A builder of heavy six-axis industrial robots needs an AC servo motor with a holding brake and an absolute encoder for its base, shoulder and elbow joints. It has the motor made under contract. The motor bolts to the arm and drives a reducer, whose oil reaches the shaft end. It gets no cooling air.

When power fails, the joint must stay where it is. On power-up the robot must know its position, whole turns included, even if the encoder cable was off and a spare battery was plugged in. The encoder's electronics must be reachable with the motor on the arm.

The harness brings four plugs from above: power (size 22 circular, four contacts), brake (two), encoder (six) and spare battery (two). The amplifier has its own overload trip.

The maker builds electric motors and has a foundry. Its pressure dies take no wall over 7 mm, and its final assembly line does no soldering.

| Need | Target or limit |
|---|---|
| Volume | 12,000 a year |
| Output | 3.7 kW: 23.5 N m continuous at 1,500 rpm; 65 N m peak; 3,000 rpm top |
| Amplifier | 200 V three-phase; 30 A continuous, 80 A peak |
| Brake | holds 40 N m unpowered; releases on 24 V DC less 10%, at most 40 W |
| Shaft load | 1,500 N radial, 41 mm before the mounting face; 400 N axial |
| Bearing life | 30,000 h at 1,500 rpm under the radial load |
| Surroundings | air to 40 °C, IP65 |
| Mass | at most 24 kg |
| Room | 250 mm behind the face; 180 mm square, connectors to 160 mm above the axis |
| Arm | 180 mm square flange, four 13.5 mm holes on a 200 mm circle, pilot 114.3 h7 × 3 mm |
| Reducer | shaft end 28 × 48 mm, reaching 61 mm, 8 mm key, M8 thread |
| Cost | €600 ex works |

The designer's answer:

**Torque within 250 mm**

1. *Load cases.* 23.5 N m × 157 rad/s is 3.7 kW. The shaft load acts 41 mm before the face. With bearing centres 22.5 and 167.5 mm behind it, the front bearing takes 1,500 × 208.5/145 = 2,160 N and the rear one 660 N.

2. *Permanent magnets, not induction.* With a 104.6 mm bore and a 58 mm stack, rated torque needs 23.5/(2π × 0.0523² × 0.058) = 23.6 kPa of shear in the air gap. I expect about 12 kPa from a fanless induction motor. Even if its stack took the 28 mm of length still free, it would give only 18 N m. Twenty neodymium magnets form ten poles. Their two rows stand 3° apart, half the 6° cogging period of 12 slots and 10 poles.

3. *Coils wound on open teeth.* A one-piece core would leave slots open by only 4 mm at the bore, too tight for quick winding with 1.5 mm wire. Twelve separate segments are wound from outside, 40 turns each. This serves the cost aim. I estimate 0.99 N m per ampere, so 24 A rated and, with saturation, 72 A peak.

**A body that stays tight when warm**

4. *Three housings.* A single cast barrel would need 2° of draft on its core: 2.7 mm a side over 78 mm, all to be bored away. The middle frame is therefore extruded 6063, which has no draft and needs no casting die. The ends are A356. Their 17 mm flange plate and 13 mm lugs exceed the pressure dies' 7 mm, so they are cast in gravity dies. Four M10 screws hold each end, with about 20 mm of thread in aluminium.

5. *Steel between core and aluminium.* An S355 sleeve closes the segments into a ring and grows as they do. It sits in the frame with 0.24 mm of interference, of which about half is left at 92 °C. Two 6 mm pins clock it. Both bearings also sit in steel sleeves, because bare aluminium would open around them.

6. *Heat.* I estimate 315 W of losses and 6 W/K to air and arm: 52 K over 40 °C air, so a frame near 92 °C. Heat-conducting resin and silicone pads carry heat out of the coils. Their hottest turn is estimated at 125 °C, against 130 °C for the slot liners.

7. *Bearings.* With the rotor's weight the front bearing carries about 2.18 kN. For 30,000 h it needs a rating of 30.4 kN; a 6209 has 32.5 kN and lasts about 37,000 h. It locates the shaft both ways, by a retainer on its outer ring and a shoulder and circlip on its inner one. The rear 6205 floats against a 100 N wave washer.

**Holding the joint without power**

8. *A large, flat spring brake.* Six 250 N springs press on two lining faces at a mean radius of 53.6 mm: 1,500 × 2 × 0.0536 × 0.4 = 64 N m. At 40 mm radius and a poor friction of 0.26, holding 40 N m would take 1,920 N of springs, more than the 1,750 N I expect from the hot coil.

9. *Brake round the rear bearing.* The annular field cup overlaps the bearing's hub by 14 mm. Placed in line, the brake would lengthen motor and shaft by that much. Turned spacers set the 0.25 mm gap; they, the armature and the lined disc are finished to size, so nobody fits shims.

**Position, oil and dust**

10. *Encoder at the far end.* Under a cap with four screws, it can be reached on the arm. A reflective glass disc gives the angle, and a ring magnet lets battery-powered latches count turns; the board's chips are not drawn. The disc's hub sits on a 1:10 cone. The reader works from 1.25 to 2.25 mm; the gap is 1.4 mm with the hub loose and about 1.8 mm once it is drawn up and the bearings are preloaded.

11. *Seals.* A 45 × 62 × 8 fluoro-rubber seal faces the reducer oil. A second, greased seal keeps brake dust from the encoder. O-rings close the frame joints, and gaskets lie under cap and receptacles.

12. *Plugs inside.* Keyed plugs join the phase, brake and encoder leads, so final assembly needs no soldering. The earth lead has its own screw and 80 mm of slack, which lets the power receptacle hang out of its box during assembly.

**How 12,000 a year are made**

- Flange, rear housing and cap: gravity die cast, machined, painted.
- Core sheets: 0.5 mm M400-50A, interlocked into packs in the die.
- Shaft: C45, turned, hardened at the seal track, ground.
- Brake plates and disc: blanked; the hub is sintered, which forms its teeth in the press.
- Field cup, spacers, sleeves and encoder hub: turned.
- End insulators, bobbin and encoder base: moulded.
- Bought: bearings, seals, magnets, keys, circlips, connectors, code disc.

**Assembly and service**

1. Wind the segments, shrink the sleeve over them and the frame over that; ream and pin, fit the connection board, pour the resin.
2. Build the rotor with brake hub and rear bearing.
3. Fit the front bearing and retainer in the flange, draw the rotor in, fit the circlip.
4. Lower the frame over the rotor and screw it to the flange.
5. Build the brake into the rear housing. Slide this on with the coil energised, so that the disc finds the hub's teeth.
6. Push in the phase and brake plugs; fit the receptacles.
7. Fit the encoder's base, then its hub, centre and bond the disc with the shaft turning, add board and cap.
8. Press in the shaft seal, drive in the key.

To open the rear housing, the encoder hub must first be pulled off its cone.

**Verdicts**

| Target | Verdict |
|---|---|
| 12,000 a year | to be tested in a pilot run |
| 23.5 and 65 N m; 30 and 80 A | to be tested; 24 and 72 A estimated |
| 3,000 rpm | to be tested; the cold motor's own voltage is about 198 V of 200 V, so torque there needs field weakening |
| 40 N m held | not shown: 64 N m at friction 0.4, but 42 N m at 0.26 before the springs' tolerance; their least force and the lining's least friction must be settled before release |
| Brake supply | 30 W of 40 W, met; hot release at 21.6 V to be tested |
| Radial load | met by calculation: 1,500 N × 28 mm bends the 28 mm shaft end at its step with about 20 MPa, and 65 N m adds 15 MPa of shear; trebled for fillet and keyway, that is 98 MPa together, against roughly 250 MPa of fatigue strength in C45 |
| Axial load | met: 400 N puts about 15 MPa on the three M4 retainer screws and 2.5 MPa on the circlip's groove |
| Bearing life | met by calculation, 37,000 h; grease life to be tested |
| 40 °C air, IP65 | to be tested |
| Mass | met by estimate, about 21 kg of 24 kg |
| Room | met: 222 of 250 mm long, 180 mm square, 143 of 160 mm above the axis |
| Arm, reducer and harness faces | met: four 13.5 mm holes on 200 mm, pilot 114.3 h7 × 3 mm; shaft end 28 × 48 mm, reaching 61 mm, 8 mm key, M8; 4, 2, 6 and 2 contacts |
| Position kept with cable off | to be tested |
| Encoder access, no soldering | met |
| €600 | not costed, to be worked out before release; served by the extruded frame, open-wound segments, sintered hub and shimless brake |

Still open:

- Brake release has only about 17% of pull in hand. If the hot test fails, the coil must use more of its 40 W.
- The hottest turn is 5 K under its limit, with no sensor in the winding; the amplifier's trip guards against overload, not against a hot arm. Unless a heat run confirms the estimate, the liners must be aramid.
- The brake's teeth let the held shaft turn 0.4°. Above half the holding torque, the armature's play on its spacers adds up to 0.3°. The buyer has yet to be asked whether the held shaft may turn so far; if not, teeth and notches must fit more closely.
- The encoder board runs near 90 °C and needs 125 °C chips.
- The rear fins have only 0.7° of draft, little for a gravity die; the foundry has to prove it, or the fins become fewer and thicker, with more draft.

design.py (build123d, millimetres) builds the pieces and their assembly, and ends with product, the parts list, where each made piece names the folder of its shop programs. Its other words: bodies: what moves as one, the first standing still; joins: how the copies of a body hold; joints: a tree, each at 0 in the pose drawn; after: joints that move first; stops: copies that meet at the end of a range; springs: their two ends; cables: drawn only; order: each copy with the way it comes from, and how far; show: about six seconds of the product at work; stands: false if it is held, hung or bolted down; mounted: what a wall, door or bench holds; part_of: the larger machine; in_place: wound, tied or threaded where it sits; yearly: how many are made in a year; spec: the ratings, loads, sizes and flows of such a product; drives: what moves each axis; tolerances: datums, sizes and fits that matter, by piece. Part 1 of 3:

FILE: design.py
"""AC servo motor for a robot axis: 3.7 kW, 23.5 N m at 1500 rpm, 200 V, with holding brake and absolute encoder.

Round pieces are built along z, which runs from the shaft end to the encoder, with y toward the receptacles.
Profiles are lists of (radius, z).
"""

import functools
import math

from build123d import *


# ---- shop standards
STOCK, CORE_DRAFT = 1, 2  # on cast faces that are machined; degrees on cores
BLEND = 1.5  # inside corners of castings
GRIND = 0.15  # on faces that are ground
LEAD_IN = 0.5
EDGE_BREAK = 0.3  # the mill breaks by so much those cut edges of the castings that a hand meets
SLIP = 0.06  # play of a spigot, on the diameter
TIGHT = 0.05  # interference of steel on a ground seat, on the diameter
TIGHT_SLEEVE = 0.1  # of the steel bearing sleeves in aluminium, which grows more when the motor is warm
TIGHT_CORE = 0.08  # of the stator's segments in their steel sleeve, which grows as they do: 450 N m, cold or hot
TIGHT_STATOR = 0.17  # of that sleeve, still free, in the frame; stretched by the core it has 0.24, and 0.12 is left with the frame at 92 C
TIGHT_BEARING = 0.01  # journals k5
PITCH = {2.5: 0.45, 3: 0.5, 4: 0.7, 5: 0.8, 6: 1, 8: 1.25, 10: 1.5}
TAP_DRILL = {2.5: 2.05, 3: 2.5, 4: 3.3, 5: 4.2, 6: 5, 8: 6.8, 10: 8.5}
CLEAR = {2.5: 2.9, 3: 3.4, 4: 4.5, 5: 5.5, 6: 6.6, 10: 11}
DRILL_POINT = 140
GASKET_SHEET, GASKET = 1, 0.8  # flat rubber, free and squeezed
UP, DOWN = (Align.CENTER, Align.CENTER, Align.MIN), (Align.CENTER, Align.CENTER, Align.MAX)

# ---- body and tie screws
FLANGE = 180
AXIS_HEIGHT = FLANGE / 2
BODY_R = 87.5
RIB_W, RIB_ROOT, RIB_EDGE = 18.5, 3, 0.8
BOLT, BOLT_OUT, BOLT_SIDE = 10, 80, 46
BOLT_WASHER = 1.5
SPIGOT_R, SPIGOT_L = 84.5, 5.5
ORING_BORE, ORING_CORD, ORING_ROOM = 166, 1.5, 1.15  # squeezed 23% between groove and recess
ORING_GROOVE = (1.2, 3.3)  # on each spigot, from the joint face
RECESS_L, RECESS_IN_R, RECESS_LEAD = SPIGOT_L + 0.3, 79, (0.6, 1.1)
DOWEL_D, DOWEL_L, DOWEL_IN = 4, 12, 8
DOWEL_SEAT, DOWEL_WAY, DOWEL_WAY_L = 3.98, 4.2, DOWEL_L - DOWEL_IN + 1  # tight in the frame, free in the end shields

# ---- front flange
FLANGE_T, FLANGE_L, FLANGE_CORNER, FLANGE_DRAFT = 17, 21.5, 27, 1.2
MOUNT_PCD, MOUNT_D = 200, 13.5
JACK, JACK_PCD, JACK_ANGLE = 6, 204, 53  # M6, for pushing the motor off its seat
PILOT_D, PILOT_H, PILOT_BORE = 114.3, 3, 104  # standard 180 servo flange, pilot h7
RELIEF_R = (62, 77.5)
RELIEF_DEPTH = 0.5
SEAL_BOSS_R, SEAL_BOSS_H, SEAL_MOUTH_R, FRONT_RECESS = 38.5, 1, 33.5, 8
PAD_W, PAD_AT, PAD_ANGLE = 16, 2.5, 30
NOTCH_W, NOTCH_DEPTH = 19, 12.5
FRONT_SEAL, FRONT_SEAL_AT = (45, 62, 8), 2  # DIN 3760
FRONT_BEARING, FRONT_BEARING_AT = (45, 85, 19), 13  # 6209, C 32.5 kN: 37,000 h at 1500 rpm with 1500 N on the key
FRONT_SLEEVE_D, FRONT_HUB_R = 89, 48.5
FRONT_BEARING_END = FRONT_BEARING_AT + FRONT_BEARING[2]
FRONT_HUB_END = FRONT_BEARING_END - 0.15  # the outer ring stands proud, so that the retainer clamps it
SEAL_STOP_R, CLIP_ROOM_R, CLIP_ROOM_AT = 30.25, 38.5, 12  # the spread circlip, 59.1 across, passes the seal's stop
FLANGE_WEB, FLANGE_RIBS, FLANGE_RIB_W, FLANGE_ROOM_R = 6, 6, 4.5, 80
RETAINER_SCREW, RETAINER_PCD, RETAINER_TAP = 4, 96, 10
RETAINER_D, RETAINER_BORE, RETAINER_T = 105, 78, 2

# ---- stator frame
FRAME_L = 78
FRAME_BORE_R, FRAME_TAP = 81, 24
LABEL_L, LABEL_W, LABEL_T, LABEL_AT = 44, 30, 0.15, 24
STATOR_PIN, STATOR_PIN_L, STATOR_PIN_SEAT, STATOR_PINS_AT = 6, 8, 5.98, (35, 55)  # under the label; tight in holes that are reamed through frame and sleeve together, they clock the stator

# ---- rear housing, from its joint face
REAR_AT = FLANGE_L + FRAME_L
CONE_AT, BACK, BACK_R, REAR_DRAFT = 44, 80, 83, 0.6
LUG_L, STUB_L, GATE_PAD_W = 13, 5, 65
SCOOP_R, SCOOP_AT = 13, 97
FINS, FIN_PITCH, FIN_FIRST, FIN_END, FIN_IN_R = 12, 4.8, -19.2, 85, 64
FIN_W, FIN_DRAFT = 3.6, 0.7  # tips 2.6 thick, so that they fill
DIE_LINE_AT, DIE_LINE = 3.5, 0.25  # the fine step that runs round the housing behind its joint face
SHORT_FINS_ABOVE = 22  # fins that start higher than this end at the back face
BOX_AT = 1.5
BOX_W, BOX_TOP, BOX_END = 48, 102, 76
TOWER_W, TOWER_TOP, TOWER_END = 44, 112, 44
POWER_AT, POWER_PITCH, POWER_POCKET = 22.5, 31.75, 33.5  # MS3102 shell 22: its rear barrel is 31.75 across, 32.3 at most
PLATE_AT, PLATE_SIZE, PLATE_PITCH, PLATE_T = 62.5, (45, 23), (39, 17), 2
PLATE_POCKET = (37, 15)
BRAKE_SOCKET_X = 11
BRAKE_SOCKET, BRAKE_SOCKET_FLAT = 10, 4.5  # M10 x 0.75 with a flat against turning
BOX_SCREW, BOX_TAP = 3, 7
CHANNEL_R, CHANNEL_Y, CHANNEL_END = 62, (23, 49), 93
BRAKE_PCD, BRAKE_BOLT, BRAKE_BOLT_ANGLE = 128, 6, -8
BOSS_R, BOSS_OUT, BOSS_END, BOSS_SEAT, BOSS_BORE = 8.5, 78.5, 87.5, 81.5, 11
SPINE_W, SPINE_TOP, SPINE_SCREW, SPINE_SCREW_AT, SPINE_TAP = 28, 83, 4, 82, 7
SEAT_R, SEAT_END, SEAT_SPIGOT_R, SEAT_SPIGOT_L = 39.5, 97, 35.5, 3
CAP_SCREW, CAP_SCREW_AT, CAP_TAP = 3, (40, -23), 7
EAR_CENTRE, EAR_SIZE, EAR_R = (35.5, -19), (18, 18), 3
ROOM_R, ROOM_FLOOR, SCOOP_WALL = 82, 75, 3.6
BRAKE_SEAT = 74
REAR_HUB_R, REAR_HUB_AT, REAR_SLEEVE_D = 33, 60, 57
REAR_HUB_SWELL = 0.07  # on the diameter, once the bearing sleeve is pressed in: the brake's pilot is cut so much smaller, and the cup still slips on
REAR_BEARING, REAR_BEARING_AT = (25, 52, 15), 60.5  # 6205
WAVE_D, WAVE_BORE, WAVE_T, WAVE_H, WAVE_SQUEEZE = 52.8, 44.5, 0.6, 2.4, 0.3
WAVE_GROOVE_D, WAVE_GROOVE_L, WAVE_GAP = 53.2, 3.2, 4  # the slit washer springs into a groove of the sleeve and stays there
REAR_SHOULDER = REAR_BEARING_AT + REAR_BEARING[2] + WAVE_H
REAR_SEAL, REAR_SEAL_END, REAR_SEAL_STOP_R = (25, 35, 7), 85.4, 14
SEAL_RING = (20, 25, 12.5)  # a hardened and ground inner ring is the dust seal's track
ENCODER_SEAT, ENCODER_ROOM_R = 87, 33.5
ENCODER_SCREW, ENCODER_PCD, ENCODER_TAP, ENCODER_ANGLES = 2.5, 58, 6, (30, 150, 280)  # uneven, so that the encoder fits one way round
EARTH_SCREW, EARTH_R, EARTH_ANGLE, EARTH_AT, EARTH_TAP = 4, 77, 38, 24, 9

# ---- encoder cap, from its joint face
CAP_AT = REAR_AT + SEAT_END + GASKET
CAP_L, CAP_R, CAP_RIM, CAP_WALL = 24.5, 39, 4.5, 3
CAP_PAD_X, CAP_PAD_TOP = (-29, 18.5), 44.5
SOCKET_AT, SOCKET_SCREW, SOCKET_TAP = 13, 2.5, 5.5
SIGNAL_X, SIGNAL_FLANGE, SIGNAL_PITCH, SIGNAL_HOLE = -15, 22, 16.4, 14
BACKUP_X, BACKUP_FLANGE, BACKUP_PITCH, BACKUP_HOLE = 8, (19, 22), (13, 16.4), 9
SOCKET_FLANGE_T = 1.5

# ---- stator: 12 slots, 161 x 104.6 x 58 in a sleeve of 164; 0.99 N m an ampere when warm, 198 V at 3000 rpm when cold
SLOTS, SHEET, STACK, STACK_AT = 12, 0.5, 58, 40
LAYERS = round(STACK / SHEET)
DIMPLE_L, DIMPLE_W, DIMPLE_H = 3, 1, 0.4  # sheared along both flanks, by which they lock the sheets into packs in the die
STATOR_DIMPLES = ((58, 0), (70, 0))
STATOR_R, CORE_R, STATOR_BORE_R = 82, 80.5, 52.3
YOKE_X, TOOTH_W, TOOTH_ROOT, TIP_X, TIP_W, TIP_EDGE_X = 70, 16, 0.5, 55, 23, 53
TONGUE_AT, TONGUE_R, TONGUE_PLAY = 77, 1.5, 0.05
PEG_X, PEG_HOLE, PEG_L = 76, 3, 2.5
BACK_GROOVE_W, BACK_GROOVE_X = STATOR_PIN + 0.1, 79.2
LINER_T, LINER_BEND, LINER_LEG, LINER_LIP, LINER_L = 0.3, 0.3, 10.4, 3, STACK + 3  # past the iron at both ends, for creepage
INSULATOR_FLOOR, INSULATOR_H, INSULATOR_R, INSULATOR_WALL = 2.6, 12.5, 79, 2
WINDOW_X, WINDOW, HEAT_PAD, HEAT_PAD_T = 62.5, 10, 8.6, 3  # the coil squeezes the pad into its window
WIRE, COIL_X = 1.6, 55.9  # 1.5 mm wire over its enamel
COIL_STEPS = ((2.5, 4), (3.5, 5), (2.5, 6))  # width in wires, and nested layers: 8 + 8 + 8 + 8 + 6 + 2 = 40 turns, 0.07 ohm
COIL_LEAD = (67.5, 13)
RESIN_R = (53.3, FRAME_BORE_R)
RING_BOARD_R, RING_BOARD_T, COIL_HOLE = (54, 79), 2, 1.9
RING_BOARD_AT = STACK_AT + STACK + INSULATOR_H
PHASE_PITCH, PHASE_Y, PHASE_HOLE = 7.5, 59, 2.7
PHASE_PADS = [(k * PHASE_PITCH, PHASE_Y) for k in (-1, 0, 1)]
PHASE_SOCKET, PHASE_MOUTH_Y, PHASE_PLUG_IN, PHASE_PLUG_OUT = (22.4, 9.5), 72, 10, 5  # across and high; its mouth looks up the receptacle's pocket

# ---- rotor: 10 poles, 103 across
POLES, ROTOR_BORE, ROTOR_CORE_R = 10, 50, 48.5
MAGNET_X, MAGNET_W, MAGNET_R, BAND_T = 45.5, 24, 51.2, 0.3
ROW, SKEW = STACK / 2, 3  # two rows of magnets, half a cogging period apart
ROTOR_HOLE, ROTOR_HOLE_PCD = 10, 70
TAB_W, TAB_H = 8, 3
ROTOR_DIMPLE_PCD = 82
BALANCE_D, BALANCE_T = 86, 4

# ---- brake: 64 N m at the lining's friction of 0.4, and 42 down to 0.26; 24 V, 30 W; the hot coil pulls 1750 N across 0.35 mm at 21.6 V
BRAKE_D, CUP_L, BRAKE_GAP = 142, 30, 0.25
CUP_GROOVE_R, CUP_GROOVE_L, CUP_TAP = (43, 57), 23, 14
LEAD_SLOT, LEAD_ANGLE, LEAD_AT = 8.5, 97, 18.5  # open to the pole face, so that the coil goes in with its leads on
ARMATURE_T, ARMATURE_BORE = 7.7, 68  # ground from 8
COVER_T, COVER_BORE = 4.7, 80  # ground from 5
DISC_D, DISC_T, LINING_BORE, LINING_T = 116, 2.5, 98, 2
SPACER_D, SPACER_SCREW, SPACER_ANGLE = 10, 5, BRAKE_BOLT_ANGLE + 60
SPACER_L = BRAKE_GAP + ARMATURE_T + DISC_T + 2 * LINING_T  # spacers, armature and lined disc are each finished within 0.015: the gap needs no shims
SPACER_SPIGOT, SPACER_SPIGOT_L, SPACER_TIGHT = 8, 4, 0.03
SPRINGS, SPRING_ANGLE, SPRING_POCKET = 6, BRAKE_BOLT_ANGLE + 30, 10
SPRING_D, SPRING_WIRE, SPRING_COILS, SPRING_FITTED, SPRING_FREE = 9.6, 1.9, 7, 21, 27.3  # 250 N each
BOBBIN_WALL, BOBBIN_NOTCH, WRAP_T, POTTING_T = 1.2, 2, 0.5, 1.2
BOBBIN_ROOT, BOBBIN_EDGE = 0.7, 2  # inside and outside, where the flanges meet the barrel
BOBBIN_GATE_R, BOBBIN_GATE_ANGLE, GATE_POCKET, GATE_POCKET_L = 48, 90, 10, 0.6  # from the leads, which clock the bobbin; the gate's vestige stands free in a pocket of the cup's floor
HUB_TEETH, HUB_MODULE, HUB_ANGLE, HUB_BACKLASH = 20, 3, 30, 0.2
HUB_BORE, HUB_L, HUB_FACE, HUB_COLLAR = 30, 27, 17, 48
CUP_AT = REAR_AT + BRAKE_SEAT - CUP_L
ARMATURE_AT = CUP_AT - BRAKE_GAP - ARMATURE_T
DISC_AT = ARMATURE_AT - LINING_T - DISC_T
COVER_AT = CUP_AT - SPACER_L - COVER_T
HUB_AT = 126.5

# ---- encoder
BASE_H, BASE_WALL, BASE_BORE = 9.2, 1.8, 26  # the reader works from 1.25 to 2.25 over the disc; floor, shaft and hub form a labyrinth behind the dust seal
BASE_FLOOR, BASE_ROOT = 1.5, 0.8
BASE_PILOT_R, BASE_PILOT_L = ENCODER_ROOM_R - 0.07, 3  # turned, since a moulded rim scatters too much
BASE_PEG, BASE_PEG_R, BASE_PEG_ANGLES = 2, 29.5, (0, 180)  # they centre the board
BOARD_D, BOARD_BORE, BOARD_T = 65, 18, 1.6
BASE_AT = REAR_AT + ENCODER_SEAT
BOARD_AT = BASE_AT + BASE_H
CODE_HUB_AT, CODE_HUB_D, CODE_HUB_T, CODE_HUB_BOSS, CODE_HUB_L, CODE_HUB_DEPTH = 189, 30, 3.3, 16, 10, 6.5  # the reader's gap is 1.4 with the hub loose, and 1.8 with the hub drawn up its cone and the bearings preloaded
PULLER_GROOVE_D, PULLER_GROOVE_AT, PULLER_GROOVE_W = 14, 7.5, 1  # in the hub's boss: a split puller grips here and bears on the slackened screw
CODE_SCREW = 4
CODE_PIN, CODE_PIN_L, CODE_PIN_IN, CODE_PIN_SEAT, CODE_PIN_R = 2, 6, 4, 1.98, 7.5  # it clocks the hub to the magnets
CODE_DISC_D, CODE_DISC_T, TURN_MAGNET_D, TURN_MAGNET_T = 50, 1.1, 26, 1.5
HEADERS = {"signal": ((-11, 17), 6), "backup": ((10, 17), 2)}  # place and ways, Molex Micro-Latch
HEADER_PITCH, HEADER_H, HEADER_HOLE = 2, 6, 0.8

# ---- shaft
SHAFT_OUT, SHAFT_D, SHAFT_END_L = 61, 28, 48
SHAFT_STEPS = ((36, -10), (44, -4))  # diameter, and where it ends
SHAFT_FILLET, SEAL_TRACK = 1.2, 44.8  # the track is 0.2 under the bearing's seat, so that the bearing passes clear of it
SHAFT_TAP, SHAFT_TAP_L = 8, 25
KEY_W, KEY_H, KEY_L, KEYWAY_DEPTH, KEYWAY_L = 8, 7, 40, 4, 45  # DIN 6885
KEYWAY_W = KEY_W - 0.02  # P9: the keys are driven in
HUB_KEY_L, HUB_KEYWAY_W, HUB_KEYWAY_DEPTH = 25, KEY_W + 0.04, 3.3
COLLAR_D, NECK_D, TAIL_D, TAIL_L, TAIL_TAP = 54, 40, 10, 6, 11
TAIL_TAPER, TAIL_DRAW = 0.1, 0.5  # the encoder's hub sits on a 1:10 cone, clear of the shoulder
FRONT_CLIP = dict(thick=1.75, lug=6.7, back=4.7, hole=2.5, wide=5, groove=42.5, gap=5.6)  # DIN 471, 45
HUB_CLIP = dict(thick=1.5, lug=5, back=3.5, hole=2, wide=4, groove=28.6, gap=4.2)  # DIN 471, 30
CLIP_PLAY = 0.1


def polar(radius, angle):
    return radius * math.cos(math.radians(angle)), radius * math.sin(math.radians(angle))


def ring_of(radius, count, first=0):
    return [polar(radius, first + 360 * k / count) for k in range(count)]


def pinwheel(x, y):
    """A point and its three copies at quarter turns."""
    return [(x, y), (-y, x), (-x, -y), (y, -x)]


def corners(x, y, across, along):
    return [(x + i * across / 2, y + j * along / 2) for i, j in ((-1, -1), (1, -1), (1, 1), (-1, 1))]


def lean(length, draft):
    return length * math.tan(math.radians(draft))


def drill_depth(size, depth):
    """Full diameter of the tap drill: three pitches past the thread."""
    return depth + 3 * PITCH[size]


def point_length(diameter):
    return diameter / 2 / math.tan(math.radians(DRILL_POINT / 2))


FRONT_BOLTS = pinwheel(BOLT_OUT, BOLT_SIDE)
REAR_BOLTS = pinwheel(BOLT_OUT, -BOLT_SIDE)
FRONT_DOWEL, REAR_DOWEL = REAR_BOLTS[1], FRONT_BOLTS[1]
MOUNT_HOLES = ring_of(MOUNT_PCD / 2, 4, 45)
JACK_HOLES = ring_of(JACK_PCD / 2, 4, JACK_ANGLE)
RETAINER_HOLES = ring_of(RETAINER_PCD / 2, 3, PAD_ANGLE)
BRAKE_BOLTS = ring_of(BRAKE_PCD / 2, 3, BRAKE_BOLT_ANGLE)
SPACERS = ring_of(BRAKE_PCD / 2, 3, SPACER_ANGLE)
SPRING_SEATS = ring_of(BRAKE_PCD / 2, SPRINGS, SPRING_ANGLE)
CAP_SCREWS = pinwheel(*CAP_SCREW_AT)
ENCODER_HOLES = [polar(ENCODER_PCD / 2, angle) for angle in ENCODER_ANGLES]
BASE_PEGS = [polar(BASE_PEG_R, angle) for angle in BASE_PEG_ANGLES]
EARTH_HOLE = polar(EARTH_R, EARTH_ANGLE)
POWER_HOLES = corners(0, POWER_AT, POWER_PITCH, POWER_PITCH)  # on the top faces, as (x, z)
PLATE_HOLES = corners(0, PLATE_AT, *PLATE_PITCH)
SIGNAL_HOLES = corners(SIGNAL_X, SOCKET_AT, SIGNAL_PITCH, SIGNAL_PITCH)
BACKUP_HOLES = corners(BACKUP_X, SOCKET_AT, *BACKUP_PITCH)[::2]


def turned(profile):
    """A profile revolved about z."""
    with BuildPart() as solid:
        with BuildSketch(Plane.XZ):
            Polygon(*profile, align=None)
        revolve(axis=Axis.Z)
    return solid.part


def drilled(diameter, depth):
    """A blind hole that runs down from z = 0 and ends in the drill's point."""
    return turned([(0, 0), (0, -depth - point_length(diameter)), (diameter / 2, -depth), (diameter / 2, 0)])


def tapped(size, depth):
    """A blind tapped hole that runs down from z = 0."""
    core, end = TAP_DRILL[size], drill_depth(size, depth)
    return turned([(0, 0), (0, -end - point_length(core)), (core / 2, -end), (core / 2, -depth), (size / 2, -depth), (size / 2, 0)])


def cored(radius, mouth, floor):
    """The cast wall of a bore that is turned later, from its mouth to its floor."""
    return [(radius - STOCK, mouth), (radius - STOCK - lean(abs(floor - mouth), CORE_DRAFT), floor)]


def from_rear(points, z):
    """Places on a face that looks to the rear."""
    return [Pos(x, y, z) for x, y in points]


def from_front(points, z):
    return [Pos(x, y, z) * Rot(180, 0, 0) for x, y in points]


def from_top(points, y):
    return [Pos(x, y, z) * Rot(-90, 0, 0) for x, z in points]


def radial(radius, angles):
    """Places on a circle, each turned outward."""
    return [Rot(0, 0, angle) * Pos(radius, 0) for angle in angles]


def level(z):
    return Plane.XY.offset(z)


def top_plane(y):
    """A plane that looks up; its sketch's y runs to the front."""
    return Plane((0, y, 0), x_dir=(1, 0, 0), z_dir=(0, 1, 0))


# ---------------------------------------------------------------- housings


def ribbed_outline(reach):
    """The round body with its eight bolt ribs, which stand out to reach."""
    with BuildSketch() as outline:
        Circle(BODY_R)
        with PolarLocations(0, 4):
            with Locations((reach, BOLT_SIDE), (reach, -BOLT_SIDE)):
                Rectangle(reach - BOLT_SIDE - RIB_W, RIB_W, align=(Align.MAX, Align.CENTER))
        fillet([v for v in outline.vertices() if abs(math.hypot(v.X, v.Y) - BODY_R) < 0.01 and min(abs(v.X), abs(v.Y)) > 1], RIB_ROOT)
        fillet([v for v in outline.vertices() if max(abs(v.X), abs(v.Y)) > reach - 0.01], RIB_EDGE)
    return outline.sketch


def roots(builder):
    """Where the last feature meets the casting, clear of the parting."""
    return [edge for edge in builder.edges(Select.NEW) if edge.bounding_box().max.Z > 0.01 - STOCK]


def recess_profile(face, way):
    """The seat of the frame's spigot and O-ring, cut in from face."""
    return [(SPIGOT_R + RECESS_LEAD[0], face), (SPIGOT_R, face + way * RECESS_LEAD[1]), (SPIGOT_R, face + way * RECESS_L), (RECESS_IN_R, face + way * RECESS_L)]


SEAL_STOP = FRONT_SEAL_AT + FRONT_SEAL[2]
FLANGE_FACE = [(PILOT_D / 2 - LEAD_IN, -PILOT_H), (PILOT_D / 2, LEAD_IN - PILOT_H), (PILOT_D / 2, 0)]
FLANGE_SEAL_BORE = [(SEAL_MOUTH_R, -SEAL_BOSS_H), (SEAL_MOUTH_R - LEAD_IN, 0), (FRONT_SEAL[1] / 2 + LEAD_IN, 0), (FRONT_SEAL[1] / 2, 1), (FRONT_SEAL[1] / 2, SEAL_STOP), (SEAL_STOP_R, SEAL_STOP), (SEAL_STOP_R, CLIP_ROOM_AT)]
FLANGE_BEARING_BORE = [(FRONT_SLEEVE_D / 2 + LEAD_IN, FRONT_HUB_END), (FRONT_SLEEVE_D / 2, FRONT_HUB_END - LEAD_IN), (FRONT_SLEEVE_D / 2, FRONT_BEARING_AT),
                       (CLIP_ROOM_R, FRONT_BEARING_AT), (CLIP_ROOM_R, CLIP_ROOM_AT), (SEAL_STOP_R - 1, CLIP_ROOM_AT)]


def flange_notches():
    """The four notches in which the front screws lie sunk."""
    with BuildPart() as notches:
        with BuildSketch(level(NOTCH_DEPTH)):
            with PolarLocations(0, 4):
                with Locations((BOLT_OUT + NOTCH_W / 2, BOLT_SIDE)):
                    SlotCenterToCenter(NOTCH_W, NOTCH_W - 0.5)
        extrude(amount=-NOTCH_DEPTH - 2 * STOCK, taper=-2.7)
    return notches.part


@functools.cache
def flange_casting():
    """The front flange as it leaves the die."""
    cast_floor, past_hub = FLANGE_L - RECESS_L + STOCK, FRONT_HUB_END + 2 * STOCK
    with BuildPart() as casting:
        with BuildSketch(level(-STOCK)):
            RectangleRounded(FLANGE, FLANGE, FLANGE_CORNER)
        extrude(amount=FLANGE_L + 2 * STOCK, taper=FLANGE_DRAFT)
        # behind the plate only the round body and the ribs' feet stand
        with BuildPart(mode=Mode.SUBTRACT) as behind:
            with BuildSketch(level(FLANGE_T)):
                Rectangle(FLANGE + 30, FLANGE + 30)
                add(ribbed_outline(FLANGE / 2 + 6), mode=Mode.SUBTRACT)
            extrude(amount=FLANGE_L - FLANGE_T + 2)
            fillet(behind.faces().sort_by(Axis.Z)[0].inner_wires()[0].edges(), RIB_ROOT - 0.5)
        # pilot, seal boss and bearing hub
        add(turned([(0, -SEAL_BOSS_H), (PILOT_BORE / 2 - 1, -SEAL_BOSS_H), (PILOT_BORE / 2 - 1, -PILOT_H), (PILOT_D / 2 + STOCK, -PILOT_H), (PILOT_D / 2 + STOCK + 0.2, 0), (PILOT_D / 2, FRONT_HUB_END + STOCK), (0, FRONT_HUB_END + STOCK)]))
        add(turned([(RELIEF_R[0] - 0.2, -2 * STOCK), (RELIEF_R[1] + 0.2, -2 * STOCK), (RELIEF_R[1] - 0.1, RELIEF_DEPTH), (RELIEF_R[0] + 0.1, RELIEF_DEPTH)]), mode=Mode.SUBTRACT)
        # the recess inside the pilot, with three pads
        with BuildPart(mode=Mode.SUBTRACT):
            with BuildSketch(Plane.XZ) as section:
                Polygon((SEAL_BOSS_R - 0.2, -PILOT_H - 1), (PILOT_BORE / 2 + 0.1, -PILOT_H - 1), (PILOT_BORE / 2 - 0.6, FRONT_RECESS), (SEAL_BOSS_R + 0.5, FRONT_RECESS), align=None)
                fillet(section.vertices().group_by(Axis.Y)[-1], 1.5)
            revolve(axis=Axis.Z)
            with BuildSketch(level(FRONT_RECESS + 1)):
                with PolarLocations(RETAINER_PCD / 2, 3, PAD_ANGLE):
                    Rectangle(24, PAD_W + 1)
            extrude(amount=PAD_AT - FRONT_RECESS - 1, taper=4.5, mode=Mode.SUBTRACT)
        # the hollow back with its ribs and the retainer's bosses
        with BuildPart(mode=Mode.SUBTRACT):
            with BuildSketch(Plane.XZ) as section:
                Polygon((FRONT_HUB_R, past_hub), (FRONT_HUB_R + 0.8, FRONT_RECESS + 5), (PILOT_D / 2 - 0.5, FRONT_RECESS + 5), (PILOT_D / 2, FLANGE_WEB), (FLANGE_ROOM_R - 0.6, FLANGE_WEB),
                        (FLANGE_ROOM_R, cast_floor), *cored(SPIGOT_R, FLANGE_L + STOCK, cast_floor)[::-1], (SPIGOT_R - STOCK, past_hub), align=None)
                fillet([v for v in section.vertices() if v.Y < cast_floor - 1], 1.5)
            revolve(axis=Axis.Z)
            with BuildSketch(level(FLANGE_WEB - 1)):
                with PolarLocations((FRONT_HUB_R + ROOM_R) / 2, FLANGE_RIBS):
                    Rectangle(ROOM_R - FRONT_HUB_R + 4, FLANGE_RIB_W)
            extrude(amount=10.5, taper=3.2, mode=Mode.SUBTRACT)
            with BuildSketch(level(FRONT_RECESS + 4)):
                with Locations(*RETAINER_HOLES):
                    Circle(5.2)
            extrude(amount=FRONT_HUB_END - FRONT_RECESS, taper=2.3, mode=Mode.SUBTRACT)
        # cored bores; the seal's bore is cast solid, and carries the feeder
        add(turned([(0, past_hub), *cored(FRONT_SLEEVE_D / 2, past_hub, FRONT_BEARING_AT + STOCK), (0, FRONT_BEARING_AT + STOCK)]), mode=Mode.SUBTRACT)
        with Locations(*MOUNT_HOLES):
            add(turned([(0, FLANGE_T), *cored(MOUNT_D / 2, FLANGE_T, -STOCK), (0, -STOCK)]), mode=Mode.SUBTRACT)
        add(flange_notches(), mode=Mode.SUBTRACT)
    return casting.part


def make_front_flange():
    far = FLANGE
    with BuildPart() as flange:
        add(flange_casting())
        # turned: face, pilot and seal bore; joint face, recess and bearing seat
        add(turned([(FLANGE_FACE[0][0], -PILOT_H - 1), (far, -PILOT_H - 1), (far, 0), *FLANGE_FACE[::-1]]), mode=Mode.SUBTRACT)
        add(turned([(0, -SEAL_BOSS_H), *FLANGE_SEAL_BORE, (0, CLIP_ROOM_AT)]), mode=Mode.SUBTRACT)
        add(turned([(far, FLANGE_L + 2 * STOCK), (far, FLANGE_L), *recess_profile(FLANGE_L, -1), (RECESS_IN_R, FLANGE_L + 2 * STOCK)]), mode=Mode.SUBTRACT)
        add(turned([(0, FRONT_HUB_END + 2 * STOCK), (PILOT_D / 2, FRONT_HUB_END + 2 * STOCK), (PILOT_D / 2, FRONT_HUB_END), *FLANGE_BEARING_BORE, (0, CLIP_ROOM_AT)]), mode=Mode.SUBTRACT)
        for holes, diameter in ((MOUNT_HOLES, MOUNT_D), (JACK_HOLES, JACK), (FRONT_BOLTS, CLEAR[BOLT])):
            with Locations(*holes):
                Hole(diameter / 2)
        with Locations(*from_rear(RETAINER_HOLES, FRONT_HUB_END)):
            add(tapped(RETAINER_SCREW, RETAINER_TAP), mode=Mode.SUBTRACT)
        with Locations(*from_rear([FRONT_DOWEL], FLANGE_L)):
            add(drilled(DOWEL_WAY, DOWEL_WAY_L), mode=Mode.SUBTRACT)
    return flange.part


FRAME_REACH = FLANGE / 2 - 0.2
STATOR_STOP = STACK_AT - FLANGE_L


def spigot_profile(face, way):
    """One end of the frame, from the spigot's tip to the joint face."""
    r, tip = SPIGOT_R - SLIP / 2, face + way * SPIGOT_L
    return [(r - LEAD_IN, tip), (r, tip - way * LEAD_IN), (r, face)]


FRAME_BORE = [(STATOR_R + 0.3, FRAME_L + SPIGOT_L), (STATOR_R, FRAME_L + SPIGOT_L - 1), (STATOR_R, STATOR_STOP), (FRAME_BORE_R, STATOR_STOP)]

GROOVE_R, FRAME_GROOVES = SPIGOT_R - ORING_ROOM, [[face + way * z for z in ORING_GROOVE] for face, way in ((0, -1), (FRAME_L, 1))]


def make_stator_frame():
    """The bore is drawn free; spigots, grooves and dowel holes are cut to size once the stator has stretched it."""
    with BuildPart() as frame:
        extrude(ribbed_outline(FRAME_REACH), amount=FRAME_L)
        add(turned([(0, -SPIGOT_L), *spigot_profile(0, -1), *spigot_profile(FRAME_L, 1)[::-1], (0, FRAME_L + SPIGOT_L)]))
        add(turned([(0, FRAME_L + SPIGOT_L), *FRAME_BORE, (FRAME_BORE_R, -SPIGOT_L), (0, -SPIGOT_L)]), mode=Mode.SUBTRACT)
        for start, end in FRAME_GROOVES:
            add(turned([(GROOVE_R, start), (BODY_R, start), (BODY_R, end), (GROOVE_R, end)]), mode=Mode.SUBTRACT)
        with Locations(*from_front(FRONT_BOLTS, 0), *from_rear(REAR_BOLTS, FRAME_L)):
            add(tapped(BOLT, FRAME_TAP), mode=Mode.SUBTRACT)
        with Locations(*from_front([FRONT_DOWEL], 0), *from_rear([REAR_DOWEL], FRAME_L)):
            add(drilled(DOWEL_SEAT, DOWEL_IN + 1), mode=Mode.SUBTRACT)
        with Locations(*from_top([(0, z) for z in STATOR_PINS_AT], BODY_R)):
            Hole(STATOR_PIN_SEAT / 2, STATOR_PIN_L)
    return frame.part


CONE_R = BODY_R - lean(CONE_AT, REAR_DRAFT)
SCOOP_ANGLE = -math.degrees(math.atan2(BOLT_SIDE, BOLT_OUT))
BOX_FOOT = 76  # where the box starts, inside the wall
HOUSING_BEARING_BORE = [(REAR_SLEEVE_D / 2 + LEAD_IN, REAR_HUB_AT), (REAR_SLEEVE_D / 2, REAR_HUB_AT + LEAD_IN), (REAR_SLEEVE_D / 2, REAR_SHOULDER), (REAR_SEAL[1] / 2 + LEAD_IN, REAR_SHOULDER),
                        (REAR_SEAL[1] / 2, REAR_SHOULDER + LEAD_IN), (REAR_SEAL[1] / 2, REAR_SEAL_END), (REAR_SEAL_STOP_R, REAR_SEAL_END), (REAR_SEAL_STOP_R, ENCODER_SEAT)]
SEAT_TIP = SEAT_END + SEAT_SPIGOT_L
HOUSING_SPIGOT = [(SEAT_SPIGOT_R - SLIP / 2 - LEAD_IN, SEAT_TIP), (SEAT_SPIGOT_R - SLIP / 2, SEAT_TIP - LEAD_IN), (SEAT_SPIGOT_R - SLIP / 2, SEAT_END)]
HOUSING_ENCODER_BORE = [(ENCODER_ROOM_R + LEAD_IN, SEAT_TIP), (ENCODER_ROOM_R, SEAT_TIP - LEAD_IN), (ENCODER_ROOM_R, ENCODER_SEAT), (REAR_SEAL_STOP_R - 1, ENCODER_SEAT)]
HUB_PILOT_R, BRAKE_ROOM_R = REAR_HUB_R - (SLIP + REAR_HUB_SWELL) / 2, BRAKE_D / 2 + 0.5
EARTH_PAD_D, SPINE_PAD_D = 8.4, 8


def ears():
    """The four ears through which the encoder cap is screwed on."""
    with BuildSketch() as outline:
        with PolarLocations(0, 4):
            with Locations(EAR_CENTRE):
                RectangleRounded(*EAR_SIZE, EAR_R)
    return outline.sketch


def housing_room():
    """What the die's core leaves inside the rear housing."""
    cast_floor = RECESS_L - STOCK
    with BuildPart() as room:
        with BuildSketch(Plane.XZ) as section:
            Polygon((0, -2 * STOCK), *cored(SPIGOT_R, -2 * STOCK, cast_floor), (ROOM_R, cast_floor), (ROOM_R - lean(ROOM_FLOOR - cast_floor, CORE_DRAFT), ROOM_FLOOR),
                    (REAR_HUB_R + STOCK + 0.5, ROOM_FLOOR), (REAR_HUB_R + STOCK, REAR_HUB_AT - STOCK), *cored(REAR_SLEEVE_D / 2, REAR_HUB_AT - STOCK, REAR_SHOULDER - STOCK),
                    *cored(REAR_SEAL[1] / 2, REAR_SHOULDER - STOCK, REAR_SEAL_END - STOCK), (0, REAR_SEAL_END - STOCK), align=None)
            fillet([v for v in section.vertices() if abs(v.Y - ROOM_FLOOR) < 0.01], 0.9)
        revolve(axis=Axis.Z)
        # the wall swells behind each scoop
        with BuildSketch(level(LUG_L - 1)):
            with PolarLocations(SCOOP_AT, 4, SCOOP_ANGLE):
                Circle(SCOOP_R + SCOOP_WALL)
        extrude(amount=ROOM_FLOOR, taper=-CORE_DRAFT, mode=Mode.SUBTRACT)
        # three pads for the brake, and a rib for the earth screw
        with BuildSketch(level(ROOM_FLOOR + 1)):
            with Locations(*BRAKE_BOLTS):
                Circle(7)
        extrude(amount=BRAKE_SEAT - STOCK - ROOM_FLOOR - 1, taper=8, mode=Mode.SUBTRACT)
        with BuildSketch(level(EARTH_AT - STOCK)):
            with PolarLocations(EARTH_R + 5, 1, EARTH_ANGLE):
                SlotCenterToCenter(10, 8)
        extrude(amount=ROOM_FLOOR - EARTH_AT + 2, taper=-CORE_DRAFT, mode=Mode.SUBTRACT)
    return room.part


def box_pockets():
    """The two lead ways that a slide cores down through the connector box."""
    with BuildPart() as pockets:
        with BuildSketch(top_plane(TOWER_TOP + 3)):
            with Locations((0, -POWER_AT)):
                Circle(POWER_POCKET / 2 + lean(3, CORE_DRAFT))
        extrude(amount=BOX_FOOT - TOWER_TOP - 3, taper=CORE_DRAFT)
        with BuildSketch(top_plane(BOX_TOP + 3)):
            with Locations((0, -PLATE_AT)):
                SlotOverall(*PLATE_POCKET)
        extrude(amount=BOX_FOOT - BOX_TOP - 3, taper=2.1)
    return pockets.part


@functools.cache
def housing_casting():
    """The rear housing as it leaves the die; the encoder's room is cast solid, and carries the feeder."""
    foot, reach = BOLT_SIDE + RIB_W / 2 + 3, FLANGE / 2 - DIE_LINE
    rib_l, rib_x = reach - foot, (reach + foot) / 2
    with BuildPart() as casting:
        with BuildSketch(Plane.XZ) as section:
            Polygon((0, -STOCK), (BODY_R, -STOCK), (CONE_R, CONE_AT), (BACK_R, BACK), (0, BACK), align=None)
            fillet([v for v in section.vertices() if abs(v.X - BACK_R) < 0.01], 1)
        revolve(axis=Axis.Z)
        # scoops that let the key reach the rear screws
        with BuildSketch(level(LUG_L - 1)):
            with PolarLocations(SCOOP_AT, 4, SCOOP_ANGLE):
                Circle(SCOOP_R)
        extrude(amount=BACK, taper=-REAR_DRAFT, mode=Mode.SUBTRACT)
        # screw lugs; long ribs above and below; short ones and the gate pads at the sides
        for count, first, centre, size, length, draft, root in (
                (4, 0, (rib_x, -BOLT_SIDE), (rib_l, RIB_W + 0.4), LUG_L, 1.4, 0),
                (2, 90, (rib_x, BOLT_SIDE), (rib_l, RIB_W + 0.6), BACK, REAR_DRAFT, 2),
                (2, 0, (rib_x, BOLT_SIDE), (rib_l, RIB_W + 0.2), STUB_L, 2.2, BLEND),
                (2, 0, (FLANGE / 2 - 6, 0), (12, GATE_PAD_W), STUB_L, 2.2, BLEND)):
            with BuildSketch(level(-STOCK)):
                with PolarLocations(0, count, first):
                    with Locations(centre):
                        RectangleRounded(*size, RIB_EDGE + lean(length, draft))
            extrude(amount=length + STOCK, taper=draft)
            if root:
                fillet(roots(casting), root)
        # stepped connector box
        for width, top, end, draft in ((BOX_W, BOX_TOP, BOX_END, REAR_DRAFT), (TOWER_W, TOWER_TOP, TOWER_END, 0.8)):
            high = top + STOCK + lean(end, draft) - BOX_FOOT
            with BuildSketch(level(BOX_AT)):
                with Locations((0, BOX_FOOT + high / 2)):
                    RectangleRounded(width, high, 0.5 + lean(end, draft))
            extrude(amount=end - BOX_AT, taper=draft)
            if top == BOX_TOP:
                fillet(roots(casting), BLEND)
        # on the back: lead channel, bosses of the brake screws, upright spine, encoder seat with its ears
        with BuildSketch(level(BACK - 1)) as channel:
            Circle(CHANNEL_R)
            with Locations((0, sum(CHANNEL_Y) / 2)):
                Rectangle(2 * CHANNEL_R, CHANNEL_Y[1] - CHANNEL_Y[0], mode=Mode.INTERSECT)
            fillet(channel.vertices(), 2)
        extrude(amount=CHANNEL_END - BACK + 1, taper=1.5)
        fillet(roots(casting), BLEND)
        with BuildSketch(level(BACK - 1)):
            with PolarLocations((BRAKE_PCD / 2 - BOSS_R + BOSS_OUT) / 2, 3, BRAKE_BOLT_ANGLE):
                SlotOverall(BOSS_OUT - BRAKE_PCD / 2 + BOSS_R, 2 * BOSS_R)
        extrude(amount=BOSS_END - BACK + 1, taper=2)
        fillet(roots(casting), 0.9)
        with BuildSketch(level(BACK - 20)):
            RectangleRounded(SPINE_W, 2 * SPINE_TOP + 1.6, 1.5)
        extrude(amount=BOSS_END - BACK + 20, taper=1)
        fillet(roots(casting), 0.9)
        with BuildSketch(level(BACK - 1)):
            add(ears())
        extrude(amount=SEAT_END + STOCK - BACK + 1, taper=1.2)
        fillet(roots(casting), BLEND)
        add(turned([(0, BACK - 1), (SEAT_R + 0.4, BACK - 1), (SEAT_R, SEAT_END + STOCK), (SEAT_SPIGOT_R + STOCK + 0.1, SEAT_END + STOCK), (SEAT_SPIGOT_R + STOCK, SEAT_TIP + STOCK), (0, SEAT_TIP + STOCK)]))
        # radial fins, which run on over the back face below the lead channel
        for side in (0, 180):
            for k in range(FINS):
                angle = side + FIN_FIRST + k * FIN_PITCH
                end = FIN_END if polar(BODY_R, angle)[1] < SHORT_FINS_ABOVE + 1 else BACK + 0.5
                with BuildSketch(level(CONE_AT)):
                    with PolarLocations((CONE_R - 0.05 + FIN_IN_R) / 2, 1, angle):
                        SlotOverall(CONE_R - 0.05 - FIN_IN_R, FIN_W)
                extrude(amount=end - CONE_AT, taper=FIN_DRAFT)
        # the die line
        with BuildSketch(level(-STOCK)):
            Circle(BODY_R + DIE_LINE)
            for count, first, side in ((4, 0, -1), (2, 90, 1), (2, 0, 1)):
                with PolarLocations(0, count, first):
                    with Locations((rib_x + DIE_LINE, side * BOLT_SIDE)):
                        RectangleRounded(rib_l, RIB_W + 0.6 + 2 * DIE_LINE, RIB_EDGE + DIE_LINE)
        extrude(amount=DIE_LINE_AT + STOCK, taper=1)
        add(housing_room(), mode=Mode.SUBTRACT)
        add(box_pockets(), mode=Mode.SUBTRACT)
    return casting.part

def make_rear_housing():
    far, over = FLANGE, 2 * STOCK
    with BuildPart() as housing:
        add(housing_casting())
        # turned: joint face, recess, bearing and seal seats; encoder seat
        add(turned([(far, -over), (far, 0), *recess_profile(0, 1), (RECESS_IN_R, -over)]), mode=Mode.SUBTRACT)
        add(turned([(0, REAR_HUB_AT - over), (REAR_HUB_R + over, REAR_HUB_AT - over), (REAR_HUB_R + over, REAR_HUB_AT), *HOUSING_BEARING_BORE, (0, ENCODER_SEAT)]), mode=Mode.SUBTRACT)
        add(turned([(0, SEAT_TIP + over), (CHANNEL_R, SEAT_TIP + over), (CHANNEL_R, SEAT_END), *HOUSING_SPIGOT[::-1], *HOUSING_ENCODER_BORE, (0, ENCODER_SEAT)]), mode=Mode.SUBTRACT)
        # milled: the brake's pilot and pads, the earth pad, the receptacles' faces
        add(turned([(HUB_PILOT_R, REAR_HUB_AT - 1), (BRAKE_ROOM_R, REAR_HUB_AT - 1), (BRAKE_ROOM_R, BRAKE_SEAT), (HUB_PILOT_R, BRAKE_SEAT)]), mode=Mode.SUBTRACT)
        with Locations((*EARTH_HOLE, EARTH_AT - 1)):
            Cylinder(EARTH_PAD_D / 2, 2, mode=Mode.SUBTRACT)
        for top, start, end in ((TOWER_TOP, 0, TOWER_END + 1), (BOX_TOP, TOWER_END + 0.2, BOX_END + 1)):
            with Locations((0, top + over, (start + end) / 2)):
                Box(BOX_W + 2, 2 * over, end - start, mode=Mode.SUBTRACT)
        with Locations(*from_top([(0, SPINE_SCREW_AT)], SPINE_TOP)):
            Cylinder(SPINE_PAD_D / 2, 2, align=(Align.CENTER, Align.CENTER, Align.MIN), mode=Mode.SUBTRACT)
            add(tapped(SPINE_SCREW, SPINE_TAP), mode=Mode.SUBTRACT)
        for holes, diameter, depth in ((REAR_BOLTS, CLEAR[BOLT], LUG_L), (BRAKE_BOLTS, CLEAR[BRAKE_BOLT], BOSS_END)):
            with Locations(*holes):
                Cylinder(diameter / 2, depth, align=(Align.CENTER, Align.CENTER, Align.MIN), mode=Mode.SUBTRACT)
        with Locations(*from_rear(BRAKE_BOLTS, BOSS_END)):
            Hole(BOSS_BORE / 2, BOSS_END - BOSS_SEAT)
        for places, size, depth in ((from_rear(CAP_SCREWS, SEAT_END), CAP_SCREW, CAP_TAP), (from_rear(ENCODER_HOLES, ENCODER_SEAT), ENCODER_SCREW, ENCODER_TAP),
                                    (from_front([EARTH_HOLE], EARTH_AT), EARTH_SCREW, EARTH_TAP), (from_top(POWER_HOLES, TOWER_TOP) + from_top(PLATE_HOLES, BOX_TOP), BOX_SCREW, BOX_TAP)):
            with Locations(*places):
                add(tapped(size, depth), mode=Mode.SUBTRACT)
        with Locations(*from_front([REAR_DOWEL], 0)):
            add(drilled(DOWEL_WAY, DOWEL_WAY_L), mode=Mode.SUBTRACT)
    return housing.part


CAP_STOP = SEAT_SPIGOT_L - GASKET  # the cap stops on the spigot's tip, which sets the gasket's squeeze
CAP_BORE = [(SEAT_SPIGOT_R + LEAD_IN, 0), (SEAT_SPIGOT_R, LEAD_IN), (SEAT_SPIGOT_R, CAP_STOP), (SEAT_SPIGOT_R - 2 * STOCK, CAP_STOP)]
SOCKET_WAYS = ((SIGNAL_X, SIGNAL_HOLE), (BACKUP_X, BACKUP_HOLE))


def cap_room():
    with BuildPart() as room:
        with BuildSketch(Plane.XZ) as section:
            Polygon((0, -STOCK), *cored(SEAT_SPIGOT_R, -STOCK, CAP_L - CAP_WALL), (0, CAP_L - CAP_WALL), align=None)
            fillet(section.vertices().group_by(Axis.Y)[-1].sort_by(Axis.X)[-1], 1.5)
        revolve(axis=Axis.Z)
    return room.part


def cap_pins():
    """The two pins on a slide that core the receptacles' ways."""
    with BuildPart() as pins:
        with BuildSketch(top_plane(CAP_PAD_TOP + 2 * STOCK)):
            for x, diameter in SOCKET_WAYS:
                with Locations((x, -SOCKET_AT)):
                    Circle(diameter / 2 - STOCK)
        extrude(amount=-CAP_PAD_TOP / 2, taper=CORE_DRAFT)
    return pins.part


@functools.cache
def cap_casting():
    """The encoder cap as it leaves the die."""
    with BuildPart() as casting:
        with BuildSketch(Plane.XZ) as section:
            Polygon((0, -STOCK), (SEAT_R + 0.2, -STOCK), (SEAT_R, CAP_RIM), (CAP_R, CAP_RIM), (CAP_R - 0.5, CAP_L), (0, CAP_L), align=None)
            fillet(section.vertices().group_by(Axis.Y)[-1].sort_by(Axis.X)[-1], 1.5)
        revolve(axis=Axis.Z)
        with BuildSketch(level(-STOCK)):
            add(ears())
        extrude(amount=CAP_RIM + STOCK, taper=2.2)
        high = CAP_PAD_TOP + STOCK + lean(CAP_L, 1) - 18
        with BuildSketch(level(-STOCK)):
            with Locations((sum(CAP_PAD_X) / 2, 18 + high / 2)):
                RectangleRounded(CAP_PAD_X[1] - CAP_PAD_X[0], high, 1)
        extrude(amount=CAP_L + STOCK, taper=1)
        add(cap_room(), mode=Mode.SUBTRACT)
        add(cap_pins(), mode=Mode.SUBTRACT)
    return casting.part


def make_encoder_cap():
    with BuildPart() as cap:
        add(cap_casting())
        add(turned([(0, -2 * STOCK), (CHANNEL_R, -2 * STOCK), (CHANNEL_R, 0), *CAP_BORE, (0, CAP_STOP)]), mode=Mode.SUBTRACT)
        with Locations((0, CAP_PAD_TOP + 1, CAP_L / 2)):
            Box(2 * CAP_R, 2, CAP_L + 2, mode=Mode.SUBTRACT)
        with Locations(*from_rear(CAP_SCREWS, CAP_RIM)):
            Hole(CLEAR[CAP_SCREW] / 2, CAP_RIM)
        for x, diameter in SOCKET_WAYS:
            with Locations(*from_top([(x, SOCKET_AT)], CAP_PAD_TOP)):
                Hole(diameter / 2, CAP_PAD_TOP / 2)
        with Locations(*from_top(SIGNAL_HOLES + BACKUP_HOLES, CAP_PAD_TOP)):
            add(tapped(SOCKET_SCREW, SOCKET_TAP), mode=Mode.SUBTRACT)
    return cap.part


def plate_outline(opening):
    with BuildSketch() as outline:
        RectangleRounded(*PLATE_SIZE, 2)
        with GridLocations(*PLATE_PITCH, 2, 2):
            Circle(3.2 / 2, mode=Mode.SUBTRACT)
        add(opening, mode=Mode.SUBTRACT)
    return outline.sketch


def make_receptacle_plate():
    with BuildSketch() as opening:
        with Locations((BRAKE_SOCKET_X, 0)):
            Circle(BRAKE_SOCKET / 2 + 0.1)
        with Locations((BRAKE_SOCKET_X - BRAKE_SOCKET_FLAT - 0.1, 0)):
            Rectangle(BRAKE_SOCKET, BRAKE_SOCKET, align=(Align.MAX, Align.CENTER), mode=Mode.SUBTRACT)
    with BuildPart() as plate:
        extrude(plate_outline(opening.sketch), amount=PLATE_T)
    return plate.part


def make_plate_gasket():
    opening = SlotOverall(*PLATE_POCKET)
    with BuildPart() as gasket:
        extrude(plate_outline(opening), amount=GASKET_SHEET)
    return gasket.part


def make_cap_gasket():
    with BuildPart() as gasket:
        with BuildSketch():
            Circle(SEAT_R)
            add(ears())
            Circle(SEAT_SPIGOT_R + 0.4, mode=Mode.SUBTRACT)
            with Locations(*CAP_SCREWS):
                Circle(CLEAR[CAP_SCREW] / 2, mode=Mode.SUBTRACT)
        extrude(amount=GASKET_SHEET)
    return gasket.part


# ---------------------------------------------------------------- shaft

CORE_END = STACK_AT + STACK + BALANCE_T
REAR_JOURNAL_AT = REAR_AT + REAR_BEARING_AT
TAIL_AT, TAIL_END = CODE_HUB_AT - TAIL_DRAW, CODE_HUB_AT + TAIL_L
SEAL_RING_AT = TAIL_AT - SEAL_RING[2]
FRONT_GROOVE = (FRONT_BEARING_AT - FRONT_CLIP["thick"] - CLIP_PLAY, FRONT_BEARING_AT)
HUB_GROOVE = (HUB_AT + HUB_L, HUB_AT + HUB_L + HUB_CLIP["thick"] + CLIP_PLAY)
# each step: diameter, from, to, lead-in
SHAFT_FRONT = [(SHAFT_D, -SHAFT_OUT, SHAFT_END_L - SHAFT_OUT, 0.8), (SHAFT_STEPS[0][0], SHAFT_END_L - SHAFT_OUT, SHAFT_STEPS[0][1], 0.8), (SHAFT_STEPS[1][0], SHAFT_STEPS[0][1], SHAFT_STEPS[1][1], 1.2),
               (SEAL_TRACK, SHAFT_STEPS[1][1], FRONT_BEARING_AT, (SEAL_TRACK - SHAFT_STEPS[1][0]) / 2),
               (FRONT_BEARING[0] + TIGHT_BEARING, FRONT_BEARING_AT, FRONT_BEARING_END, (FRONT_BEARING[0] + TIGHT_BEARING - SEAL_TRACK) / 2), (COLLAR_D, FRONT_BEARING_END, STACK_AT - BALANCE_T, 0.5)]
SHAFT_REAR = [(SEAL_RING[0] + 2 * TIGHT_BEARING, TAIL_AT, SEAL_RING_AT, 0.5), (REAR_BEARING[0] + TIGHT_BEARING, SEAL_RING_AT, REAR_JOURNAL_AT, 0.5),
              (HUB_BORE - 0.03, REAR_JOURNAL_AT, HUB_AT, 0.5), (NECK_D, HUB_AT, CORE_END + 1, 0.5), (ROTOR_BORE, CORE_END + 1, STACK_AT - BALANCE_T, 1)]


def stepped(steps):
    """The profile of shaft steps, from the free end inward."""
    profile = []
    for diameter, start, end, lead in steps:
        profile += [(diameter / 2 - lead, start), (diameter / 2, start + math.copysign(lead, end - start)), (diameter / 2, end)]
    return [p for k, p in enumerate(profile) if not k or math.dist(p, profile[k - 1]) > 0.001]


def cone_r(z):
    """The radius of the encoder's cone, z behind the hub's mouth."""
    return (TAIL_D - TAIL_TAPER * z) / 2


SHAFT_TAIL = [(cone_r(TAIL_L) - LEAD_IN, TAIL_END), (cone_r(TAIL_L - LEAD_IN), TAIL_END - LEAD_IN), (cone_r(-TAIL_DRAW), TAIL_AT)]


# each keyway: diameter of the shaft, depth, from and to over the round ends
KEYWAYS = [(SHAFT_D, KEYWAY_DEPTH, -SHAFT_OUT - KEY_W, KEYWAY_L - SHAFT_OUT), (ROTOR_BORE, TAB_H, STACK_AT - BALANCE_T + 0.5, CORE_END + KEY_W),
           (HUB_BORE, KEYWAY_DEPTH, HUB_AT + (HUB_L - HUB_KEY_L) / 2, HUB_AT + (HUB_L + HUB_KEY_L) / 2)]


def make_shaft():
    with BuildPart() as shaft:
        with BuildSketch(Plane.XZ) as section:
            Polygon((0, -SHAFT_OUT), *stepped(SHAFT_FRONT), *stepped(SHAFT_REAR)[::-1], *SHAFT_TAIL[::-1], (0, TAIL_END), align=None)
            fillet(section.vertices().sort_by_distance((SHAFT_D / 2, SHAFT_END_L - SHAFT_OUT))[0], SHAFT_FILLET)
            for clip, (start, end) in ((FRONT_CLIP, FRONT_GROOVE), (HUB_CLIP, HUB_GROOVE)):
                with Locations((clip["groove"] / 2, start)):
                    Rectangle(5, end - start, align=Align.MIN, mode=Mode.SUBTRACT)
        revolve(axis=Axis.Z)
        for diameter, depth, start, end in KEYWAYS:
            with BuildSketch(top_plane(diameter / 2 - depth)):
                with Locations((0, -(start + end) / 2)):
                    SlotOverall(end - start, KEYWAY_W, rotation=90)
            extrude(amount=depth + 1, mode=Mode.SUBTRACT)
        with Locations(*from_front([(0, 0)], -SHAFT_OUT)):
            add(tapped(SHAFT_TAP, SHAFT_TAP_L), mode=Mode.SUBTRACT)
        with Locations((0, 0, TAIL_END)):
            add(tapped(CODE_SCREW, TAIL_TAP), mode=Mode.SUBTRACT)
        with Locations((0, CODE_PIN_R, TAIL_AT)):
            add(drilled(CODE_PIN_SEAT, CODE_PIN_IN + 0.6), mode=Mode.SUBTRACT)
    return shaft.part


# ---------------------------------------------------------------- bearing seats


SLEEVE_KNURL = (5, 11)  # where its outside is knurled


def sleeve_profiles(seat, bore, length):
    """Outside and bore of a steel bearing sleeve, from z = length down to 0. The bore is finished in the end shield, true to its recess."""
    outer, inner = (seat + TIGHT_SLEEVE) / 2, bore / 2
    outside = [(outer - 0.3, length), (outer, length - 0.3), (outer, 0.8), (outer - 0.4, 0)]
    return outside, [(inner + LEAD_IN, length), (inner, length - LEAD_IN), (inner, 0)]


FRONT_SLEEVE_L, REAR_SLEEVE_L = FRONT_HUB_END - FRONT_BEARING_AT, REAR_SHOULDER - REAR_HUB_AT
FRONT_SLEEVE = sleeve_profiles(FRONT_SLEEVE_D, FRONT_BEARING[1], FRONT_SLEEVE_L)
REAR_SLEEVE = sleeve_profiles(REAR_SLEEVE_D, REAR_BEARING[1] + 0.02, REAR_SLEEVE_L)  # G6: the rear bearing floats


def make_front_sleeve():
    with BuildPart() as sleeve:
        with BuildSketch(Plane.XZ):
            Polygon(*FRONT_SLEEVE[0], *FRONT_SLEEVE[1][::-1], align=None)
        revolve(axis=Axis.Z)
    return sleeve.part


def make_rear_sleeve():
    with BuildPart() as sleeve:
        with BuildSketch(Plane.XZ):
            Polygon(*REAR_SLEEVE[0], *REAR_SLEEVE[1][::-1], align=None)
            Rectangle(WAVE_GROOVE_D / 2, WAVE_GROOVE_L, align=Align.MIN, mode=Mode.SUBTRACT)
        revolve(axis=Axis.Z)
    return sleeve.part


def make_bearing_retainer():
    with BuildPart() as retainer:
        with BuildSketch():
            Circle(RETAINER_D / 2)
            Circle(RETAINER_BORE / 2, mode=Mode.SUBTRACT)
            with Locations(*RETAINER_HOLES):
                Circle(CLEAR[RETAINER_SCREW] / 2, mode=Mode.SUBTRACT)
        extrude(amount=RETAINER_T)
    return retainer.part


# ---------------------------------------------------------------- stator; a segment's tooth lies along x

HALF_SLOT = 180 / SLOTS


def sector(radius, inset=0.0):
    """One twelfth of a disc, its flanks moved in by inset."""
    apex = inset / math.sin(math.radians(HALF_SLOT))
    with BuildSketch() as outline:
        Circle(radius)
        Polygon((apex, 0), (2 * radius, -lean(2 * radius - apex, HALF_SLOT)), (2 * radius, lean(2 * radius - apex, HALF_SLOT)), align=None, mode=Mode.INTERSECT)
    return outline.sketch


def dimpled(outline, dimples):
    """A lamination with dimples that stand out above and leave pits below."""
    with BuildPart() as dimple:
        with BuildSketch(Plane.XZ):
            Trapezoid(DIMPLE_L, DIMPLE_H, 45, align=(Align.CENTER, Align.MIN))
        extrude(amount=DIMPLE_W / 2, both=True)
    with BuildPart() as lamination:
        extrude(outline, amount=SHEET)
        for z, mode in ((SHEET, Mode.ADD), (0, Mode.SUBTRACT)):
            with Locations(*from_rear(dimples, z)):
                add(dimple.part, mode=mode)
    return lamination.part


def pierced(outline, dimples):
    """The last sheet of a pack: windows in place of the dimples part it from the next pack."""
    with BuildPart() as lamination:
        extrude(outline, amount=SHEET)
        with Locations(*dimples):
            Box(DIMPLE_L, DIMPLE_W, SHEET, align=UP, mode=Mode.SUBTRACT)
    return lamination.part


def stator_outline():
    flank = [(0, TIP_W / 2), (TIP_EDGE_X, TIP_W / 2), (TIP_X, TOOTH_W / 2), (YOKE_X, TOOTH_W / 2), (YOKE_X, STATOR_R), (0, STATOR_R)]
    with BuildSketch() as outline:
        add(sector(CORE_R + TIGHT_CORE / 2))
        Circle(STATOR_BORE_R, mode=Mode.SUBTRACT)
        Polygon(*flank, align=None, mode=Mode.SUBTRACT)
        Polygon(*[(x, -y) for x, y in flank[::-1]], align=None, mode=Mode.SUBTRACT)
        fillet([v for v in outline.vertices() if abs(abs(v.Y) - TOOTH_W / 2) < 0.01], TOOTH_ROOT)
        with Locations(polar(TONGUE_AT, HALF_SLOT)):
            Circle(TONGUE_R)
        with Locations(polar(TONGUE_AT, -HALF_SLOT)):
            Circle(TONGUE_R + TONGUE_PLAY, mode=Mode.SUBTRACT)
        with Locations((PEG_X, 0)):
            Circle(PEG_HOLE / 2, mode=Mode.SUBTRACT)
        with Locations((BACK_GROOVE_X, 0)):
            RectangleRounded(STATOR_PIN_L, BACK_GROOVE_W, TOOTH_ROOT, align=(Align.MIN, Align.CENTER), mode=Mode.SUBTRACT)
    return outline.sketch


def make_stator_lamination():
    return dimpled(stator_outline(), STATOR_DIMPLES)


def make_stator_end_sheet():
    return pierced(stator_outline(), STATOR_DIMPLES)


STATOR_SLEEVE = [[(r + lead, 0), (r, abs(lead)), (r, STACK)] for r, lead in ((STATOR_R + TIGHT_STATOR / 2, -0.4), (CORE_R, 0.4))]  # outside and bore


def make_stator_sleeve():
    """It closes the twelve segments into one ring. Its front end goes first onto the core and into the frame."""
    with BuildPart() as sleeve:
        with BuildSketch(Plane.XZ):
            Polygon(*STATOR_SLEEVE[0], *STATOR_SLEEVE[1][::-1], align=None)
        revolve(axis=Axis.Z)
        with Locations(*from_top([(0, z - STATOR_STOP) for z in STATOR_PINS_AT], BODY_R)):
            Hole(STATOR_PIN_SEAT / 2, STATOR_PIN_L)
    return sleeve.part
